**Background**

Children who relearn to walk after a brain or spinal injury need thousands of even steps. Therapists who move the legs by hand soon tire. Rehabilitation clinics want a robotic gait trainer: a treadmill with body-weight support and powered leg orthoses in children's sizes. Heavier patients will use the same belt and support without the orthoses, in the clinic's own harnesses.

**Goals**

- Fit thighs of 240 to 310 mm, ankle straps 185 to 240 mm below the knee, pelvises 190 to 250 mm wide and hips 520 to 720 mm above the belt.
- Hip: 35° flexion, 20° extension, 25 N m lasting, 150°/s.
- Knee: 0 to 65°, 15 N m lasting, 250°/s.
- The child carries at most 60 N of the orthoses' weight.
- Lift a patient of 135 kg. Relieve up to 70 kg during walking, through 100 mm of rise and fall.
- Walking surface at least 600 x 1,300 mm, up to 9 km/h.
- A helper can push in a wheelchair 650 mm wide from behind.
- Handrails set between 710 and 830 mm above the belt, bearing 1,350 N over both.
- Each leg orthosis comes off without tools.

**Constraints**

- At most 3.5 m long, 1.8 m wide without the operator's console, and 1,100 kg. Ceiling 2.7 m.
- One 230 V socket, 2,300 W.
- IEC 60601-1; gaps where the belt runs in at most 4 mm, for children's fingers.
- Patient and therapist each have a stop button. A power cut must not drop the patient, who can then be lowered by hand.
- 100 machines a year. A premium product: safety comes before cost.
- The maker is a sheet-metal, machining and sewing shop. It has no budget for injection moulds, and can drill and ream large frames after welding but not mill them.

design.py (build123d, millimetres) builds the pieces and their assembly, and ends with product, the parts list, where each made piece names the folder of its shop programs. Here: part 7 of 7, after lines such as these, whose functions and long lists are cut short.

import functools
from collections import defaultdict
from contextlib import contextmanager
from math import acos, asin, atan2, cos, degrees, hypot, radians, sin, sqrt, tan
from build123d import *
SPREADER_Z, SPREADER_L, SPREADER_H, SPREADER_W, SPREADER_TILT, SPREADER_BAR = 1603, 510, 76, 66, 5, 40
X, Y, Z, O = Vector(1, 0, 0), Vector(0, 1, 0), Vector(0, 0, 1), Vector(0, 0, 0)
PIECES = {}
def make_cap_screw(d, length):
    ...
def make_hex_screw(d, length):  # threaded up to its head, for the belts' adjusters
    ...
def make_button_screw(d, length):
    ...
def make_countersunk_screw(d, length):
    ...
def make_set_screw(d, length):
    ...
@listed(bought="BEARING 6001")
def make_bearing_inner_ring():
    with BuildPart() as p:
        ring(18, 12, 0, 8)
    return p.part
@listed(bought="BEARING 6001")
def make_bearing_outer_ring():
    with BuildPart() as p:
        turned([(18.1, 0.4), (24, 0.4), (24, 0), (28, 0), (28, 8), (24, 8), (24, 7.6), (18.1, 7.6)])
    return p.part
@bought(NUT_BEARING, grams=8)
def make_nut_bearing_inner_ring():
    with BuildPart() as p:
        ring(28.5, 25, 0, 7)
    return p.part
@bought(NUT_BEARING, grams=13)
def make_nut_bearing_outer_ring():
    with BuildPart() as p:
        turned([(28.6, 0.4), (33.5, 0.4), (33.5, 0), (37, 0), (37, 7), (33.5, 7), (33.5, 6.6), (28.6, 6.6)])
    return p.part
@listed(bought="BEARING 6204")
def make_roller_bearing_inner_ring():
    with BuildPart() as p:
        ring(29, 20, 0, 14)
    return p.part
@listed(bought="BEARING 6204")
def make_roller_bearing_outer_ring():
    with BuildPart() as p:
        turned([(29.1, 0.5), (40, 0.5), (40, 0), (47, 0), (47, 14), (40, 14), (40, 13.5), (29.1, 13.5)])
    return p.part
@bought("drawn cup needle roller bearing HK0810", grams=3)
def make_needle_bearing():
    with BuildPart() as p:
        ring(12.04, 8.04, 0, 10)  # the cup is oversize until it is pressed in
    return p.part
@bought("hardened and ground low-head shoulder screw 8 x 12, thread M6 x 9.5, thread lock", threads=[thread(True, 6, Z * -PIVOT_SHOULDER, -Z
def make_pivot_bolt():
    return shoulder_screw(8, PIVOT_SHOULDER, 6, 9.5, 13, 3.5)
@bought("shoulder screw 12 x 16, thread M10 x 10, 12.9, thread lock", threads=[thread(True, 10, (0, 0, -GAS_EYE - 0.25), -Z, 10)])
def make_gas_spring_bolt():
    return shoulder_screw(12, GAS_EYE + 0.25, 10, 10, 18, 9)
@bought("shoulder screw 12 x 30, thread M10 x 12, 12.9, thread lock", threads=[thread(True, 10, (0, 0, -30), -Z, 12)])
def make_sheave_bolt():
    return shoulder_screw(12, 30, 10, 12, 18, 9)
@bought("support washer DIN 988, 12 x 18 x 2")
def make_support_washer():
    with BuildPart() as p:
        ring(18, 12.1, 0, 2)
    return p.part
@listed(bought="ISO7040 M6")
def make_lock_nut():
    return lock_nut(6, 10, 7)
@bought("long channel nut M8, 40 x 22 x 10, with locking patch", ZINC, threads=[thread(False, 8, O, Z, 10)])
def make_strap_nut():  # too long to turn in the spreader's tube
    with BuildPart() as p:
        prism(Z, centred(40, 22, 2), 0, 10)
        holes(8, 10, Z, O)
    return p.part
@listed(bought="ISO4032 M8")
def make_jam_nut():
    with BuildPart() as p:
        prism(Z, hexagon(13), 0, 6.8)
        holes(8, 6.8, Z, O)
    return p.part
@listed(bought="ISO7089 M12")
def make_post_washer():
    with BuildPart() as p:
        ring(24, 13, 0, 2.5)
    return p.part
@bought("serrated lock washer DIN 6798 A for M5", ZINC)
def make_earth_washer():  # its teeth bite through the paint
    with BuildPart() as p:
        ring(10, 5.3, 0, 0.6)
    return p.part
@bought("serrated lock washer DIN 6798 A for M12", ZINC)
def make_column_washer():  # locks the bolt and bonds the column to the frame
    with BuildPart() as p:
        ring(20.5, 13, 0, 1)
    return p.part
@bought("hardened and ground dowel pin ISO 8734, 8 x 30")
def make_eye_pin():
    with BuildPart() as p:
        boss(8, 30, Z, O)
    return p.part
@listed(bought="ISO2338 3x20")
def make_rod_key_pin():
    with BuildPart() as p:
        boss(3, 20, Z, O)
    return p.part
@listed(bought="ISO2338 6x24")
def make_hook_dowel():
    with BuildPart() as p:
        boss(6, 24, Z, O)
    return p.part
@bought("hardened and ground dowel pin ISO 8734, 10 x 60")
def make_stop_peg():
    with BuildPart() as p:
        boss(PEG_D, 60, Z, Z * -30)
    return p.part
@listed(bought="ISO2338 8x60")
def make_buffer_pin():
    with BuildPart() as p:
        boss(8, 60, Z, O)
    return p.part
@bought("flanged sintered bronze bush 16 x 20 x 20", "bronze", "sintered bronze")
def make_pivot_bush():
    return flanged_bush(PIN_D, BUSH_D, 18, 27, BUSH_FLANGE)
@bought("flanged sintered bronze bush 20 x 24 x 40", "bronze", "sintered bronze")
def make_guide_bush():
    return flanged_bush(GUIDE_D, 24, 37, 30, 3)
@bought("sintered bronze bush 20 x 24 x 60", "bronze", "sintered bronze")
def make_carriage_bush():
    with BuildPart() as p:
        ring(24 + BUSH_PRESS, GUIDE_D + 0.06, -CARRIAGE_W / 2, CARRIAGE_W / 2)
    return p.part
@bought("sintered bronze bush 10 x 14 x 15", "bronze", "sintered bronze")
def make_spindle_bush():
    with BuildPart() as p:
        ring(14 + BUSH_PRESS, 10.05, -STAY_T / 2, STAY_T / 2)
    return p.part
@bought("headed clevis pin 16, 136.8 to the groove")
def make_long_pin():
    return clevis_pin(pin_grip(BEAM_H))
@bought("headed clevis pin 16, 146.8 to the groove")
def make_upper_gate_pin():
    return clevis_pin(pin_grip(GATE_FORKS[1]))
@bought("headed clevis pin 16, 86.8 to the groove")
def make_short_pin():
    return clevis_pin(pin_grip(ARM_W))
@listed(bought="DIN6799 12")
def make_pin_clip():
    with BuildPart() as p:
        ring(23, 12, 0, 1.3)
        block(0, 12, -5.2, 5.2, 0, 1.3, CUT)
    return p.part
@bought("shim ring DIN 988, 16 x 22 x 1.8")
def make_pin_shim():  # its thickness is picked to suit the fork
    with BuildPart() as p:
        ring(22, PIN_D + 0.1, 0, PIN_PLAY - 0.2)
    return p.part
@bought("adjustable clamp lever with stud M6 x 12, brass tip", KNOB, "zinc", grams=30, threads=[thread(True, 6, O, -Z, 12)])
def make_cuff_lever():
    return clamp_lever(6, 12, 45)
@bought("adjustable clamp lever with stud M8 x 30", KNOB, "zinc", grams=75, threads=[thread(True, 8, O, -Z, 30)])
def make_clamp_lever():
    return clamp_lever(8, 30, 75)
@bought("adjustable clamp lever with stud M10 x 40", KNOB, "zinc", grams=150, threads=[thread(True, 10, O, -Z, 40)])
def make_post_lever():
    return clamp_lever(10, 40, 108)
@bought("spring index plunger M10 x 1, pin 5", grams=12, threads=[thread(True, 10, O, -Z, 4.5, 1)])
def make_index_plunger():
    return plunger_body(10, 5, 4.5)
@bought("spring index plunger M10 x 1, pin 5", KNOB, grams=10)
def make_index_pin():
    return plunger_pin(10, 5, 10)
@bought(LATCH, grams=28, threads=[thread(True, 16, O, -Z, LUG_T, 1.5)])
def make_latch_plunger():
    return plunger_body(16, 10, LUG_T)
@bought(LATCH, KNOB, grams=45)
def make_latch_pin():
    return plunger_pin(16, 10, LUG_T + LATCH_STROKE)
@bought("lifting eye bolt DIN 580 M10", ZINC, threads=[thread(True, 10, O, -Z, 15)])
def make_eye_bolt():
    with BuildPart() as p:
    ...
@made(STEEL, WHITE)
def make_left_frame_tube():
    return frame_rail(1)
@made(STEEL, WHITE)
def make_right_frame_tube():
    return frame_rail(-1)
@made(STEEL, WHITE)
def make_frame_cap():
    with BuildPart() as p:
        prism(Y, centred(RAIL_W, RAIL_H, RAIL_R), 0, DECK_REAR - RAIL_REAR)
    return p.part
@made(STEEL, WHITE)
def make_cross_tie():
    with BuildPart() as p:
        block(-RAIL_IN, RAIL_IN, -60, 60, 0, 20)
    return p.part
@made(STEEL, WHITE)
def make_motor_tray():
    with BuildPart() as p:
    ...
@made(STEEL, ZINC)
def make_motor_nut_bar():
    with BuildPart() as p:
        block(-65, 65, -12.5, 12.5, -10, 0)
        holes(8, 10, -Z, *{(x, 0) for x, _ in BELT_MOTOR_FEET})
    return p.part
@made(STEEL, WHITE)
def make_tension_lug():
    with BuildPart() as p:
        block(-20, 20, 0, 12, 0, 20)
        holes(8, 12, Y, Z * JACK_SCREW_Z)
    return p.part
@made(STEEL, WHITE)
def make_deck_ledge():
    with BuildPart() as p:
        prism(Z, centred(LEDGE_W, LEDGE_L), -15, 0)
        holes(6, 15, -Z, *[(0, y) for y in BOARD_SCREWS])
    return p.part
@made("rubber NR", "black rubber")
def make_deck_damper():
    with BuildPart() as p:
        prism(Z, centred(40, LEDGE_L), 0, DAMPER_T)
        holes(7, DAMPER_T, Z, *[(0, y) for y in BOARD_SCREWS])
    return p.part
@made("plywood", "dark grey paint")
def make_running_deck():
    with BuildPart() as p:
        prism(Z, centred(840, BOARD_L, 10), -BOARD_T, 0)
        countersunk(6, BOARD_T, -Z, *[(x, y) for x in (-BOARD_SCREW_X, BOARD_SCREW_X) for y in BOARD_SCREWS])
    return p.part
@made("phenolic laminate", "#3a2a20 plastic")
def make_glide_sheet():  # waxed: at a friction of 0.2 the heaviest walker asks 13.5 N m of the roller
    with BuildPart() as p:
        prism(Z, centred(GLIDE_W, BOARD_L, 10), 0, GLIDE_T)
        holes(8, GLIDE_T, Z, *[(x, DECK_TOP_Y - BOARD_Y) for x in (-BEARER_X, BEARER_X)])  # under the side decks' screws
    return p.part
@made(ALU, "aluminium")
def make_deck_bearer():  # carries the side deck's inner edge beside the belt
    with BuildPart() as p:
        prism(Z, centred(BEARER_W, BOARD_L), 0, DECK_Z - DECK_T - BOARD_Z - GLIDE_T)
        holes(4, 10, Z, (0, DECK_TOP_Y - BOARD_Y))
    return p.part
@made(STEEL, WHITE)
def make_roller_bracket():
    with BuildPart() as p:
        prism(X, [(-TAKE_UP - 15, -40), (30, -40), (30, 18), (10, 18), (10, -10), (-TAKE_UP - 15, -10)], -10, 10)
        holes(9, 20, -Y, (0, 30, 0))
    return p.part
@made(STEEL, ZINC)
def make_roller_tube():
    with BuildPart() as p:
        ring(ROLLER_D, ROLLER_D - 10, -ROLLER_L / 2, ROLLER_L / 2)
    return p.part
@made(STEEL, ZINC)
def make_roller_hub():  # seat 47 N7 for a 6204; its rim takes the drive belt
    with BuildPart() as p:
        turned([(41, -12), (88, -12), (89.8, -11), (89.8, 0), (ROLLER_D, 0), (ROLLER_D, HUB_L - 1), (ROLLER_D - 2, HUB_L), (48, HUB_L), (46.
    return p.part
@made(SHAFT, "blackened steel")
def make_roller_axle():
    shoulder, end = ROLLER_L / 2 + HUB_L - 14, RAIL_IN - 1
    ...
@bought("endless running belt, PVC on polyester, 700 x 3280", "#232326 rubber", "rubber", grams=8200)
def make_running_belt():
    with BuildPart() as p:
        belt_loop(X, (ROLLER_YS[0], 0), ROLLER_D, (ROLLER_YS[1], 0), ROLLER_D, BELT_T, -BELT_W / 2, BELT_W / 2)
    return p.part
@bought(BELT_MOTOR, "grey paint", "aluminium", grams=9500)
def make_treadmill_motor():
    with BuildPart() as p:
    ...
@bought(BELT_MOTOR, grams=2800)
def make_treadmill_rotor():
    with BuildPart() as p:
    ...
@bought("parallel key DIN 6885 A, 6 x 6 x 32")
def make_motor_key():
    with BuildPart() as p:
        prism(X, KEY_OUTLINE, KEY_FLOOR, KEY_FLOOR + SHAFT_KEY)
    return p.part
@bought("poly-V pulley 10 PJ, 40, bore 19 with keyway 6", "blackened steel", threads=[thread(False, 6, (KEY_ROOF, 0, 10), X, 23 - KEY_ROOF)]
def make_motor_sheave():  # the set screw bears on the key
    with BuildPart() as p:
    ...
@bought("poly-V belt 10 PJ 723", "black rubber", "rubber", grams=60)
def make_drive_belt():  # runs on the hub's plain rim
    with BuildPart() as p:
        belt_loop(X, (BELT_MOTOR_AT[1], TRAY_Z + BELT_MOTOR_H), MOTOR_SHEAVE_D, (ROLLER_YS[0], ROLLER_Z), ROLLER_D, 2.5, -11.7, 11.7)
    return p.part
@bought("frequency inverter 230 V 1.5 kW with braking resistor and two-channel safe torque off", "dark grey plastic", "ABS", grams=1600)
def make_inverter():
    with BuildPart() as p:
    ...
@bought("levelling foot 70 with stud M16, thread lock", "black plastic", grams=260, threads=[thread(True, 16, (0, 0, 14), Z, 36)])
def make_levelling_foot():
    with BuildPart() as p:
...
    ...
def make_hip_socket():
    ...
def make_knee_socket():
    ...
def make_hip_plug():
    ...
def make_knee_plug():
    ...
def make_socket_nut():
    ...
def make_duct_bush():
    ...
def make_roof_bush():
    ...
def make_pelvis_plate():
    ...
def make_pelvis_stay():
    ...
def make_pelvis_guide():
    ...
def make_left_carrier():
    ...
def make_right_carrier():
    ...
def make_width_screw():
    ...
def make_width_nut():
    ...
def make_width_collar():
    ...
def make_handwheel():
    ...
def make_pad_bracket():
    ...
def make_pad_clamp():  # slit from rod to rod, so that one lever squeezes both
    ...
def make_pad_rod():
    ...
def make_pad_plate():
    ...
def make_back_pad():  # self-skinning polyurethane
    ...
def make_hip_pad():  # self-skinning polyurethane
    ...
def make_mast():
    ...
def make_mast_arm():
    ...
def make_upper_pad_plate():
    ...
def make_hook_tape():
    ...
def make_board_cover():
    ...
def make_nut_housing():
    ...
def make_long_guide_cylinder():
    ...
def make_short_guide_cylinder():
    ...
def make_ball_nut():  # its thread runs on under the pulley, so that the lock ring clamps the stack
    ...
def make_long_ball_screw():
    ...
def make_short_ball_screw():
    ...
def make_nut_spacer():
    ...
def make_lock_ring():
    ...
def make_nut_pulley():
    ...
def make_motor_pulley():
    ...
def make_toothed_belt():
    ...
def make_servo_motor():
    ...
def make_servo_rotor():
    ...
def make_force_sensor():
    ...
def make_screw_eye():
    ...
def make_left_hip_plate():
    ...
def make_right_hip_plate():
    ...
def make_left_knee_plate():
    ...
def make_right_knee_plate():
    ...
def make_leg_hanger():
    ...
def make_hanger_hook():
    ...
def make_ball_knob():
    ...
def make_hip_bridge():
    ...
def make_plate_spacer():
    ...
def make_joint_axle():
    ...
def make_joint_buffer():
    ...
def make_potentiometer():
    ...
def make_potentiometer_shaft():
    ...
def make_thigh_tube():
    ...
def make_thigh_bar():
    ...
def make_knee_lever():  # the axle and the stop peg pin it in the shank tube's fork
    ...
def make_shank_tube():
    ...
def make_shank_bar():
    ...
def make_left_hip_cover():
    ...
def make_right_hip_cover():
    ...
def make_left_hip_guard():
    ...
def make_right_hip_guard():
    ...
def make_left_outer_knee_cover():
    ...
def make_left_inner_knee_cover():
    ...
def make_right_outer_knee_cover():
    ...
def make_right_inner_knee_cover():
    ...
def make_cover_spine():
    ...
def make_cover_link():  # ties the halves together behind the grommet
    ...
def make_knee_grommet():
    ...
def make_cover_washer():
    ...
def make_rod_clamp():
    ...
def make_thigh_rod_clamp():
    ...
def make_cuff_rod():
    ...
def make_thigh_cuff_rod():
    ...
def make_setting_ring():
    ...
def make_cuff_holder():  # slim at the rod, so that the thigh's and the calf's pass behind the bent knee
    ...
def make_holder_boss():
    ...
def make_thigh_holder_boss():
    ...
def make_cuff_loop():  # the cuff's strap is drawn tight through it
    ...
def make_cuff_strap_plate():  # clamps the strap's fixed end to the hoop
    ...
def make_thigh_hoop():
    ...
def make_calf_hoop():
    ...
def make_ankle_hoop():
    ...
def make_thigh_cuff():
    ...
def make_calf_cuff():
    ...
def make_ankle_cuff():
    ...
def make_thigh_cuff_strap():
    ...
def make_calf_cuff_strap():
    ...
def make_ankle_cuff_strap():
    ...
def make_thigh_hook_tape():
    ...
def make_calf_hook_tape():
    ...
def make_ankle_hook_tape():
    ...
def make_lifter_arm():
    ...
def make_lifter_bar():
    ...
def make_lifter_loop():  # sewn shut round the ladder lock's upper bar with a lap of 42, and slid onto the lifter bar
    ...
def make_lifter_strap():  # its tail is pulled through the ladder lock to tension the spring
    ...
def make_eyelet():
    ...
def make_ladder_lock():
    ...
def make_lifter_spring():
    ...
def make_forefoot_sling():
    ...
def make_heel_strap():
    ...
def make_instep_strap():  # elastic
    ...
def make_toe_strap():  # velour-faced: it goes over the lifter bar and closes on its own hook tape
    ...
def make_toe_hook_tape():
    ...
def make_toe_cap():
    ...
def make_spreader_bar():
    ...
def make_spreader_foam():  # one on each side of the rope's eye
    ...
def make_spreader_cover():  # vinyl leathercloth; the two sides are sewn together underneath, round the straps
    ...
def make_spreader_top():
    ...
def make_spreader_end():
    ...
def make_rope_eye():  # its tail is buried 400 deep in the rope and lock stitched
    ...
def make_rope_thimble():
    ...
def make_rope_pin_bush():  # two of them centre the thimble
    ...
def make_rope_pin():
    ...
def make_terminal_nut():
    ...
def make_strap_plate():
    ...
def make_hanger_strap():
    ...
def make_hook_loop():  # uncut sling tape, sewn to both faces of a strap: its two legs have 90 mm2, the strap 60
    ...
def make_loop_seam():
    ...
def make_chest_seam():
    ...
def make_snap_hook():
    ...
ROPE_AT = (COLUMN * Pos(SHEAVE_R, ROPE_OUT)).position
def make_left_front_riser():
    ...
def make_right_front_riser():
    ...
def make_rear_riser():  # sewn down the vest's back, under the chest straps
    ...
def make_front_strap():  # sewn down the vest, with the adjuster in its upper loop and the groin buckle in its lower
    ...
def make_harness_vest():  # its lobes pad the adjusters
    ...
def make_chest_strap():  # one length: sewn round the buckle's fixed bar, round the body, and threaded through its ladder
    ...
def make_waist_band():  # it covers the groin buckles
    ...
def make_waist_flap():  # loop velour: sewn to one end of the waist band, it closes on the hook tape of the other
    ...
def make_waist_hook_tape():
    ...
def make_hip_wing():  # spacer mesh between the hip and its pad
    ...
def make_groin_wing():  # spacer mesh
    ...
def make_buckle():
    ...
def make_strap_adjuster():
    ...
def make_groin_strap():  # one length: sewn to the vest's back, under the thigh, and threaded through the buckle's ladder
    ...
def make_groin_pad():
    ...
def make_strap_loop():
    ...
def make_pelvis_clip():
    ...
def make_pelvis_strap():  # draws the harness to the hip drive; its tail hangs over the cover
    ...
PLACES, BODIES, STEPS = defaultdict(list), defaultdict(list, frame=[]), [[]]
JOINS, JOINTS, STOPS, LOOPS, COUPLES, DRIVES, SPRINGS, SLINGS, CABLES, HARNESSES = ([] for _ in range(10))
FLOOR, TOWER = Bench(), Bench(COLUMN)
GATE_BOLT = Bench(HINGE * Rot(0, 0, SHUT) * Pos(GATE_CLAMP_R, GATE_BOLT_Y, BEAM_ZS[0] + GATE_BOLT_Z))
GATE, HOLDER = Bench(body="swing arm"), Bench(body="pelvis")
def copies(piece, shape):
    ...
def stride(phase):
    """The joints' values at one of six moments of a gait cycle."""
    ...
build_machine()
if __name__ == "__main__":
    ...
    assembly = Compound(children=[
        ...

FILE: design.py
        *copies("Hood top", make_hood_top()),  # Hood top
        *copies("Hood nose", make_hood_nose()),  # Hood nose
        *copies("Ramp bar", make_ramp_bar()),  # Ramp bar
        *copies("Ramp", make_ramp()),  # Ramp
        *copies("Ramp mat", make_ramp_mat()),  # Ramp mat
        *copies("Ramp nosing", make_ramp_nosing()),  # Ramp nosing
        *copies("Nip guard", make_nip_guard()),  # Nip guard
        *copies("Clinch nut", make_clinch_nut()),  # Clinch nut
        *copies("Post foot", make_post_foot()),  # Post foot
        *copies("Post tube", make_post_tube()),  # Post tube
        *copies("Swivel bar", make_swivel_bar()),  # Swivel bar
        *copies("Post guide", make_post_guide()),  # Post guide
        *copies("Post dowel", make_post_dowel()),  # Post dowel
        *copies("Post collar", make_post_collar()),  # Post collar
        *copies("Post stem", make_post_stem()),  # Post stem
        *copies("Stem piston", make_stem_piston()),  # Stem piston
        *copies("Piston bolt", make_piston_bolt()),  # Piston bolt
        *copies("Post gas cylinder", make_post_gas_cylinder()),  # Post gas cylinder
        *copies("Post gas rod", make_post_gas_rod()),  # Post gas rod
        *copies("Post head", make_post_head()),  # Post head
        *copies("Rail key", make_rail_key()),  # Rail key
        *copies("Handrail", make_handrail()),  # Handrail
        *copies("Rail shank", make_rail_shank()),  # Rail shank
        *copies("Handrail plug", make_handrail_plug()),  # Handrail plug
        *copies("Stem plug", make_stem_plug()),  # Stem plug
        *copies("Head plug", make_head_plug()),  # Head plug
        *copies("Wing knob", make_wing_knob()),  # Wing knob
        *copies("Stop clamp", make_stop_clamp()),  # Stop clamp
        *copies("Clamp nut", make_clamp_nut()),  # Clamp nut
        *copies("Stop button nut", make_stop_button_nut()),  # Stop button nut
        *copies("Stop button", make_stop_button()),  # Stop button
        *copies("Outrigger sole", make_outrigger_sole()),  # Outrigger sole
        *copies("Outrigger top", make_outrigger_top()),  # Outrigger top
        *copies("Outrigger front", make_outrigger_front()),  # Outrigger front
        *copies("Outrigger rear", make_outrigger_rear()),  # Outrigger rear
        *copies("Outrigger end", make_outrigger_end()),  # Outrigger end
        *copies("Column base", make_column_base()),  # Column base
        *copies("Column front side", make_column_front_side()),  # Column front side
        *copies("Column rear side", make_column_rear_side()),  # Column rear side
        *copies("Column transom", make_column_transom()),  # Column transom
        *copies("Column brow", make_column_brow()),  # Column brow
        *copies("Roof block", make_roof_block()),  # Roof block
        *copies("Winch shelf", make_winch_shelf()),  # Winch shelf
        *copies("Jack shelf", make_jack_shelf()),  # Jack shelf
        *copies("Lower panel", make_lower_panel()),  # Lower panel
        *copies("Upper panel", make_upper_panel()),  # Upper panel
        *copies("Panel washer", make_panel_washer()),  # Panel washer
        *copies("Back panel", make_back_panel()),  # Back panel
        *copies("Service cover", make_service_cover()),  # Service cover
        *copies("Cord fairlead", make_cord_fairlead()),  # Cord fairlead
        *copies("Release bush", make_release_bush()),  # Release bush
        *copies("Release knob", make_release_knob()),  # Release knob
        *copies("Sheath bracket", make_sheath_bracket()),  # Sheath bracket
        *copies("Sheath adjuster", make_sheath_adjuster()),  # Sheath adjuster
        *copies("Load pointer", make_load_pointer()),  # Load pointer
        *copies("Load scale", make_load_scale()),  # Load scale
        *copies("Guide rod", make_guide_rod()),  # Guide rod
        *copies("Stop collar", make_stop_collar()),  # Stop collar
        *copies("Preload plate", make_preload_plate()),  # Preload plate
        *copies("Pulley plate", make_pulley_plate()),  # Pulley plate
        *copies("Shelf shim", make_shelf_shim()),  # Shelf shim
        *copies("Drive shelf", make_drive_shelf()),  # Drive shelf
        *copies("Lift buffer", make_lift_buffer()),  # Lift buffer
        *copies("Stop sleeve", make_stop_sleeve()),  # Stop sleeve
        *copies("Drive bracket", make_drive_bracket()),  # Drive bracket
        *copies("Drive clevis", make_drive_clevis()),  # Drive clevis
        *copies("Main spring", make_main_spring()),  # Main spring
        *copies("Preload motor", make_preload_motor()),  # Preload motor
        *copies("Preload screw", make_preload_screw()),  # Preload screw
        *copies("Preload nut", make_preload_nut()),  # Preload nut
        *copies("Winch", make_winch()),  # Winch
        *copies("Release lever", make_release_lever()),  # Release lever
        *copies("Winch drum", make_winch_drum()),  # Winch drum
        *copies("Rope sheave", make_rope_sheave()),  # Rope sheave
        *copies("Sheave fork", make_sheave_fork()),  # Sheave fork
        *copies("Rope load cell", make_rope_load_cell()),  # Rope load cell
        *copies("Cell block", make_cell_block()),  # Cell block
        *copies("Ultrasonic sensor", make_ultrasonic_sensor()),  # Ultrasonic sensor
        *copies("Proximity switch", make_proximity_switch()),  # Proximity switch
        *copies("Roof", make_roof()),  # Roof
        *copies("Jib", make_jib()),  # Jib
        *copies("Jib cap", make_jib_cap()),  # Jib cap
        *copies("Front rim", make_front_rim()),  # Front rim
        *copies("Rear rim", make_rear_rim()),  # Rear rim
        *copies("Roof beam", make_roof_beam()),  # Roof beam
        *copies("Hinge lug", make_hinge_lug()),  # Hinge lug
        *copies("Gate lug", make_gate_lug()),  # Gate lug
        *copies("Latch lug", make_latch_lug()),  # Latch lug
        *copies("Gate block", make_gate_block()),  # Gate block
        *copies("Gate ear", make_gate_ear()),  # Gate ear
        *copies("Gate bolt seat", make_gate_bolt_seat()),  # Gate bolt seat
        *copies("Gate bolt", make_gate_bolt()),  # Gate bolt
        *copies("Gate knob", make_gate_knob()),  # Gate knob
        *copies("Latch sector", make_latch_sector()),  # Latch sector
        *copies("Lock sector", make_lock_sector()),  # Lock sector
        *copies("Arm cap", make_arm_cap()),  # Arm cap
        *copies("Beam cap", make_beam_cap()),  # Beam cap
        *copies("Long sleeve", make_long_sleeve()),  # Long sleeve
        *copies("Short sleeve", make_short_sleeve()),  # Short sleeve
        *copies("Swing stub", make_swing_stub()),  # Swing stub
        *copies("Swing beam", make_swing_beam()),  # Swing beam
        *copies("Post cheek", make_post_cheek()),  # Post cheek
        *copies("Post spine", make_post_spine()),  # Post spine
        *copies("Post lid", make_post_lid()),  # Post lid
        *copies("Left post cover", make_left_post_cover()),  # Left post cover
        *copies("Right post cover", make_right_post_cover()),  # Right post cover
        *copies("Lower link", make_lower_link()),  # Lower link
        *copies("Upper link", make_upper_link()),  # Upper link
        *copies("Upper link nose", make_upper_link_nose()),  # Upper link nose
        *copies("Gas spring lug", make_gas_spring_lug()),  # Gas spring lug
        *copies("Gas spring foot", make_gas_spring_foot()),  # Gas spring foot
        *copies("Link buffer", make_link_buffer()),  # Link buffer
        *copies("Gas cylinder", make_gas_cylinder()),  # Gas cylinder
        *copies("Gas rod", make_gas_rod()),  # Gas rod
        *copies("Holder cheek", make_holder_cheek()),  # Holder cheek
        *copies("Holder web", make_holder_web()),  # Holder web
        *copies("Console arm", make_console_arm()),  # Console arm
        *copies("Console tray", make_console_tray()),  # Console tray
        *copies("Console cheek", make_console_cheek()),  # Console cheek
        *copies("Screen stand", make_screen_stand()),  # Screen stand
        *copies("Interface pc", make_interface_pc()),  # Interface pc
        *copies("Keyboard", make_keyboard()),  # Keyboard
        *copies("Servo board", make_servo_board()),  # Servo board
        *copies("Safety board", make_safety_board()),  # Safety board
        *copies("Board spacer", make_board_spacer()),  # Board spacer
        *copies("Power supply", make_power_supply()),  # Power supply
        *copies("Control computer", make_control_computer()),  # Control computer
        *copies("Transformer", make_transformer()),  # Transformer
        *copies("Mains inlet", make_mains_inlet()),  # Mains inlet
        *copies("Button ring nut", make_button_ring_nut()),  # Button ring nut
        *copies("Therapist stop button", make_therapist_stop_button()),  # Therapist stop button
        *copies("Trunk gland", make_trunk_gland()),  # Trunk gland
        *copies("Lead gland", make_lead_gland()),  # Lead gland
        *copies("Console gland", make_console_gland()),  # Console gland
        *copies("Tie mount", make_tie_mount()),  # Tie mount
        *copies("Large tie mount", make_large_tie_mount()),  # Large tie mount
        *copies("Tie saddle", make_tie_saddle()),  # Tie saddle
        *copies("Socket plate", make_socket_plate()),  # Socket plate
        *copies("Trunk grommet", make_trunk_grommet()),  # Trunk grommet
        *copies("Hip socket", make_hip_socket()),  # Hip socket
        *copies("Knee socket", make_knee_socket()),  # Knee socket
        *copies("Hip plug", make_hip_plug()),  # Hip plug
        *copies("Knee plug", make_knee_plug()),  # Knee plug
        *copies("Socket nut", make_socket_nut()),  # Socket nut
        *copies("Duct bush", make_duct_bush()),  # Duct bush
        *copies("Roof bush", make_roof_bush()),  # Roof bush
        *copies("Pelvis plate", make_pelvis_plate()),  # Pelvis plate
        *copies("Pelvis stay", make_pelvis_stay()),  # Pelvis stay
        *copies("Pelvis guide", make_pelvis_guide()),  # Pelvis guide
        *copies("Left carrier", make_left_carrier()),  # Left carrier
        *copies("Right carrier", make_right_carrier()),  # Right carrier
        *copies("Width screw", make_width_screw()),  # Width screw
        *copies("Width nut", make_width_nut()),  # Width nut
        *copies("Width collar", make_width_collar()),  # Width collar
        *copies("Handwheel", make_handwheel()),  # Handwheel
        *copies("Pad bracket", make_pad_bracket()),  # Pad bracket
        *copies("Pad clamp", make_pad_clamp()),  # Pad clamp
        *copies("Pad rod", make_pad_rod()),  # Pad rod
        *copies("Pad plate", make_pad_plate()),  # Pad plate
        *copies("Back pad", make_back_pad()),  # Back pad
        *copies("Hip pad", make_hip_pad()),  # Hip pad
        *copies("Mast", make_mast()),  # Mast
        *copies("Mast arm", make_mast_arm()),  # Mast arm
        *copies("Upper pad plate", make_upper_pad_plate()),  # Upper pad plate
        *copies("Hook tape", make_hook_tape()),  # Hook tape
        *copies("Board cover", make_board_cover()),  # Board cover
        *copies("Nut housing", make_nut_housing()),  # Nut housing
        *copies("Long guide cylinder", make_long_guide_cylinder()),  # Long guide cylinder
        *copies("Short guide cylinder", make_short_guide_cylinder()),  # Short guide cylinder
        *copies("Ball nut", make_ball_nut()),  # Ball nut
        *copies("Long ball screw", make_long_ball_screw()),  # Long ball screw
        *copies("Short ball screw", make_short_ball_screw()),  # Short ball screw
        *copies("Nut spacer", make_nut_spacer()),  # Nut spacer
        *copies("Lock ring", make_lock_ring()),  # Lock ring
        *copies("Nut pulley", make_nut_pulley()),  # Nut pulley
        *copies("Motor pulley", make_motor_pulley()),  # Motor pulley
        *copies("Toothed belt", make_toothed_belt()),  # Toothed belt
        *copies("Servo motor", make_servo_motor()),  # Servo motor
        *copies("Servo rotor", make_servo_rotor()),  # Servo rotor
        *copies("Force sensor", make_force_sensor()),  # Force sensor
        *copies("Screw eye", make_screw_eye()),  # Screw eye
        *copies("Left hip plate", make_left_hip_plate()),  # Left hip plate
        *copies("Right hip plate", make_right_hip_plate()),  # Right hip plate
        *copies("Left knee plate", make_left_knee_plate()),  # Left knee plate
        *copies("Right knee plate", make_right_knee_plate()),  # Right knee plate
        *copies("Leg hanger", make_leg_hanger()),  # Leg hanger
        *copies("Hanger hook", make_hanger_hook()),  # Hanger hook
        *copies("Ball knob", make_ball_knob()),  # Ball knob
        *copies("Hip bridge", make_hip_bridge()),  # Hip bridge
        *copies("Plate spacer", make_plate_spacer()),  # Plate spacer
        *copies("Joint axle", make_joint_axle()),  # Joint axle
        *copies("Joint buffer", make_joint_buffer()),  # Joint buffer
        *copies("Potentiometer", make_potentiometer()),  # Potentiometer
        *copies("Potentiometer shaft", make_potentiometer_shaft()),  # Potentiometer shaft
        *copies("Thigh tube", make_thigh_tube()),  # Thigh tube
        *copies("Thigh bar", make_thigh_bar()),  # Thigh bar
        *copies("Knee lever", make_knee_lever()),  # Knee lever
        *copies("Shank tube", make_shank_tube()),  # Shank tube
        *copies("Shank bar", make_shank_bar()),  # Shank bar
        *copies("Left hip cover", make_left_hip_cover()),  # Left hip cover
        *copies("Right hip cover", make_right_hip_cover()),  # Right hip cover
        *copies("Left hip guard", make_left_hip_guard()),  # Left hip guard
        *copies("Right hip guard", make_right_hip_guard()),  # Right hip guard
        *copies("Left outer knee cover", make_left_outer_knee_cover()),  # Left outer knee cover
        *copies("Left inner knee cover", make_left_inner_knee_cover()),  # Left inner knee cover
        *copies("Right outer knee cover", make_right_outer_knee_cover()),  # Right outer knee cover
        *copies("Right inner knee cover", make_right_inner_knee_cover()),  # Right inner knee cover
        *copies("Cover spine", make_cover_spine()),  # Cover spine
        *copies("Cover link", make_cover_link()),  # Cover link
        *copies("Knee grommet", make_knee_grommet()),  # Knee grommet
        *copies("Cover washer", make_cover_washer()),  # Cover washer
        *copies("Rod clamp", make_rod_clamp()),  # Rod clamp
        *copies("Thigh rod clamp", make_thigh_rod_clamp()),  # Thigh rod clamp
        *copies("Cuff rod", make_cuff_rod()),  # Cuff rod
        *copies("Thigh cuff rod", make_thigh_cuff_rod()),  # Thigh cuff rod
        *copies("Setting ring", make_setting_ring()),  # Setting ring
        *copies("Cuff holder", make_cuff_holder()),  # Cuff holder
        *copies("Holder boss", make_holder_boss()),  # Holder boss
        *copies("Thigh holder boss", make_thigh_holder_boss()),  # Thigh holder boss
        *copies("Cuff loop", make_cuff_loop()),  # Cuff loop
        *copies("Cuff strap plate", make_cuff_strap_plate()),  # Cuff strap plate
        *copies("Thigh hoop", make_thigh_hoop()),  # Thigh hoop
        *copies("Calf hoop", make_calf_hoop()),  # Calf hoop
        *copies("Ankle hoop", make_ankle_hoop()),  # Ankle hoop
        *copies("Thigh cuff", make_thigh_cuff()),  # Thigh cuff
        *copies("Calf cuff", make_calf_cuff()),  # Calf cuff
        *copies("Ankle cuff", make_ankle_cuff()),  # Ankle cuff
        *copies("Thigh cuff strap", make_thigh_cuff_strap()),  # Thigh cuff strap
        *copies("Calf cuff strap", make_calf_cuff_strap()),  # Calf cuff strap
        *copies("Ankle cuff strap", make_ankle_cuff_strap()),  # Ankle cuff strap
        *copies("Thigh hook tape", make_thigh_hook_tape()),  # Thigh hook tape
        *copies("Calf hook tape", make_calf_hook_tape()),  # Calf hook tape
        *copies("Ankle hook tape", make_ankle_hook_tape()),  # Ankle hook tape
        *copies("Lifter arm", make_lifter_arm()),  # Lifter arm
        *copies("Lifter bar", make_lifter_bar()),  # Lifter bar
        *copies("Lifter loop", make_lifter_loop()),  # Lifter loop
        *copies("Lifter strap", make_lifter_strap()),  # Lifter strap
        *copies("Eyelet", make_eyelet()),  # Eyelet
        *copies("Ladder lock", make_ladder_lock()),  # Ladder lock
        *copies("Lifter spring", make_lifter_spring()),  # Lifter spring
        *copies("Forefoot sling", make_forefoot_sling()),  # Forefoot sling
        *copies("Heel strap", make_heel_strap()),  # Heel strap
        *copies("Instep strap", make_instep_strap()),  # Instep strap
        *copies("Toe strap", make_toe_strap()),  # Toe strap
        *copies("Toe hook tape", make_toe_hook_tape()),  # Toe hook tape
        *copies("Toe cap", make_toe_cap()),  # Toe cap
        *copies("Spreader bar", make_spreader_bar()),  # Spreader bar
        *copies("Spreader foam", make_spreader_foam()),  # Spreader foam
        *copies("Spreader cover", make_spreader_cover()),  # Spreader cover
        *copies("Spreader top", make_spreader_top()),  # Spreader top
        *copies("Spreader end", make_spreader_end()),  # Spreader end
        *copies("Rope eye", make_rope_eye()),  # Rope eye
        *copies("Rope thimble", make_rope_thimble()),  # Rope thimble
        *copies("Rope pin bush", make_rope_pin_bush()),  # Rope pin bush
        *copies("Rope pin", make_rope_pin()),  # Rope pin
        *copies("Terminal nut", make_terminal_nut()),  # Terminal nut
        *copies("Strap plate", make_strap_plate()),  # Strap plate
        *copies("Hanger strap", make_hanger_strap()),  # Hanger strap
        *copies("Hook loop", make_hook_loop()),  # Hook loop
        *copies("Loop seam", make_loop_seam()),  # Loop seam
        *copies("Chest seam", make_chest_seam()),  # Chest seam
        *copies("Snap hook", make_snap_hook()),  # Snap hook
        *copies("Left front riser", make_left_front_riser()),  # Left front riser
        *copies("Right front riser", make_right_front_riser()),  # Right front riser
        *copies("Rear riser", make_rear_riser()),  # Rear riser
        *copies("Front strap", make_front_strap()),  # Front strap
        *copies("Harness vest", make_harness_vest()),  # Harness vest
        *copies("Chest strap", make_chest_strap()),  # Chest strap
        *copies("Waist band", make_waist_band()),  # Waist band
        *copies("Waist flap", make_waist_flap()),  # Waist flap
        *copies("Waist hook tape", make_waist_hook_tape()),  # Waist hook tape
        *copies("Hip wing", make_hip_wing()),  # Hip wing
        *copies("Groin wing", make_groin_wing()),  # Groin wing
        *copies("Buckle", make_buckle()),  # Buckle
        *copies("Strap adjuster", make_strap_adjuster()),  # Strap adjuster
        *copies("Groin strap", make_groin_strap()),  # Groin strap
        *copies("Groin pad", make_groin_pad()),  # Groin pad
        *copies("Strap loop", make_strap_loop()),  # Strap loop
        *copies("Pelvis clip", make_pelvis_clip()),  # Pelvis clip
        *copies("Pelvis strap", make_pelvis_strap()),  # Pelvis strap
        *copies("Button screw M10x60", make_button_screw(10, 60)),  # Button screw M10x60
        *copies("Button screw M3x8", make_button_screw(3, 8)),  # Button screw M3x8
        *copies("Button screw M4x10", make_button_screw(4, 10)),  # Button screw M4x10
        *copies("Button screw M4x6", make_button_screw(4, 6)),  # Button screw M4x6
        *copies("Button screw M4x8", make_button_screw(4, 8)),  # Button screw M4x8
        *copies("Button screw M5x12", make_button_screw(5, 12)),  # Button screw M5x12
        *copies("Button screw M5x16", make_button_screw(5, 16)),  # Button screw M5x16
        *copies("Button screw M6x12", make_button_screw(6, 12)),  # Button screw M6x12
        *copies("Button screw M6x16", make_button_screw(6, 16)),  # Button screw M6x16
        *copies("Button screw M6x30", make_button_screw(6, 30)),  # Button screw M6x30
        *copies("Button screw M8x20", make_button_screw(8, 20)),  # Button screw M8x20
        *copies("Button screw M8x25", make_button_screw(8, 25)),  # Button screw M8x25
        *copies("Cap screw M10x30", make_cap_screw(10, 30)),  # Cap screw M10x30
        *copies("Cap screw M12x100", make_cap_screw(12, 100)),  # Cap screw M12x100
        *copies("Cap screw M12x25", make_cap_screw(12, 25)),  # Cap screw M12x25
        *copies("Cap screw M12x30", make_cap_screw(12, 30)),  # Cap screw M12x30
        *copies("Cap screw M12x35", make_cap_screw(12, 35)),  # Cap screw M12x35
        *copies("Cap screw M12x45", make_cap_screw(12, 45)),  # Cap screw M12x45
        *copies("Cap screw M12x55", make_cap_screw(12, 55)),  # Cap screw M12x55
        *copies("Cap screw M3x14", make_cap_screw(3, 14)),  # Cap screw M3x14
        *copies("Cap screw M3x6", make_cap_screw(3, 6)),  # Cap screw M3x6
        *copies("Cap screw M3x8", make_cap_screw(3, 8)),  # Cap screw M3x8
        *copies("Cap screw M4x12", make_cap_screw(4, 12)),  # Cap screw M4x12
        *copies("Cap screw M4x20", make_cap_screw(4, 20)),  # Cap screw M4x20
        *copies("Cap screw M5x12", make_cap_screw(5, 12)),  # Cap screw M5x12
        *copies("Cap screw M5x20", make_cap_screw(5, 20)),  # Cap screw M5x20
        *copies("Cap screw M5x25", make_cap_screw(5, 25)),  # Cap screw M5x25
        *copies("Cap screw M5x6", make_cap_screw(5, 6)),  # Cap screw M5x6
        *copies("Cap screw M5x8", make_cap_screw(5, 8)),  # Cap screw M5x8
        *copies("Cap screw M6x16", make_cap_screw(6, 16)),  # Cap screw M6x16
        *copies("Cap screw M6x22", make_cap_screw(6, 22)),  # Cap screw M6x22
        *copies("Cap screw M6x25", make_cap_screw(6, 25)),  # Cap screw M6x25
        *copies("Cap screw M8x10", make_cap_screw(8, 10)),  # Cap screw M8x10
        *copies("Cap screw M8x20", make_cap_screw(8, 20)),  # Cap screw M8x20
        *copies("Cap screw M8x30", make_cap_screw(8, 30)),  # Cap screw M8x30
        *copies("Countersunk screw M12x30", make_countersunk_screw(12, 30)),  # Countersunk screw M12x30
        *copies("Countersunk screw M4x12", make_countersunk_screw(4, 12)),  # Countersunk screw M4x12
        *copies("Countersunk screw M4x8", make_countersunk_screw(4, 8)),  # Countersunk screw M4x8
        *copies("Countersunk screw M5x20", make_countersunk_screw(5, 20)),  # Countersunk screw M5x20
        *copies("Countersunk screw M6x16", make_countersunk_screw(6, 16)),  # Countersunk screw M6x16
        *copies("Countersunk screw M6x45", make_countersunk_screw(6, 45)),  # Countersunk screw M6x45
        *copies("Countersunk screw M8x20", make_countersunk_screw(8, 20)),  # Countersunk screw M8x20
        *copies("Hex screw M8x50", make_hex_screw(8, 50)),  # Hex screw M8x50
        *copies("Hex screw M8x70", make_hex_screw(8, 70)),  # Hex screw M8x70
        *copies("Set screw M4x5", make_set_screw(4, 5)),  # Set screw M4x5
        *copies("Set screw M4x8", make_set_screw(4, 8)),  # Set screw M4x8
        *copies("Set screw M5x6", make_set_screw(5, 6)),  # Set screw M5x6
        *copies("Set screw M5x8", make_set_screw(5, 8)),  # Set screw M5x8
        *copies("Set screw M6x12", make_set_screw(6, 12)),  # Set screw M6x12
        *copies("Set screw M8x10", make_set_screw(8, 10)),  # Set screw M8x10
    ])
    product = {
        "name": "Treadmill gait training robot with child-size leg orthoses",
        "yearly": 100,

        "pieces": PIECES,
        "bodies": BODIES,
        "joins": JOINS,
        "joints": JOINTS,
        "stops": STOPS,
        "loops": LOOPS,
        "couples": COUPLES,
        "springs": SPRINGS,
        "slings": SLINGS,
        "drives": DRIVES,
        # 230 V, 10 A: inlet with 16 A breaker, isolating transformer, then the 48 V supply (supply feed) and the inverter (treadmill).
        # Earth: inlet to back panel, from there to transformer and column; the cables carry it on to supply, inverter and motor.
        # 48 V, 21 A: supply to the safety board. Always on, fuse 3 A: real-time PC (computer feed) and panel PC (console).
        # 48 V drives: two 35 A relays with mirror contacts in series, a precharge resistor, and a brake chopper at 53 V (560 W peak, 30 W lasting).
        #   Fuses of 7 A to the leg boards (trunk), of 10 A to the winch board and the lift board (their feeds).
        # 24 V, 0.3 A for the stop loops; 12 V, 0.5 A and 5 V, 0.2 A for sensors and encoders: made on the boards.
        # Each servo board gives 8 A rated and 15 A peak a channel; soldered resistors cap the leg boards' channels at 4 A. Its link carries no motor current: the PC sets and reads it against SETREF and SENSE.
        # Left and right board: hip and knee motor (3.2 A each) with encoder, force sensor and potentiometer, through two M23 plugs (hip socket, knee socket; hip, knee).
        # Every motor's leads and every encoder's lie in separate screens. The inverter's cables run in conduit from the column's base to the motor tray.
        # Winch board: winch motor (6.5 A) and drum switch (winch), load cell and top switch (jib).
        # Lift board: lift motor (3.2 A), preload motor (5.2 A), lift force, pulley sensor, preload sensor.
        # Inverter: treadmill motor, treadmill encoder; it tells the PC its state and the belt's speed (treadmill).
        # Therapist stop, patient stop and the PC each open both loops. That cuts the drives and brakes the belt; half a second later the inverter's torque goes.
        #   The PC releases the loops only after it has read that all four safety relays dropped. Both worms lock themselves; cord and knob lower the patient.
        "cables": CABLES,
        "harnesses": HARNESSES,
        "order": STEPS[0],
        "tolerances": {"together": [["Knee lever", "Shank tube"], ["Latch lug", "Latch sector"], ["Holder cheek", "Lock sector"], ["Post tube", "Post guide"]]},
        "tools": [{"on": "Spreader bar-1", "at": ROPE_AT + Z * SPREADER_Z, "payload_kg": 135}],
        "carries": [{"on": ["Running deck-1"], "newtons": 1350}, {"on": ["Ramp-1"], "newtons": 2000},
                    {"on": ["Left deck-1"], "newtons": 1350}, {"on": ["Handrail-1", "Handrail-2"], "newtons": 1350}],
        "spec": {"grams": 1000000, "size": [None, 3250, 2400], "volts": 230, "watts": 2300},  # mass and power are estimates
        "show": [{"move": {"winch": -45, "preload": -60, "parallelogram": 3}, "seconds": 0.8},
                 *[{"move": stride(phase), "seconds": 0.4, "steady": True} for phase in range(13)]],
    }
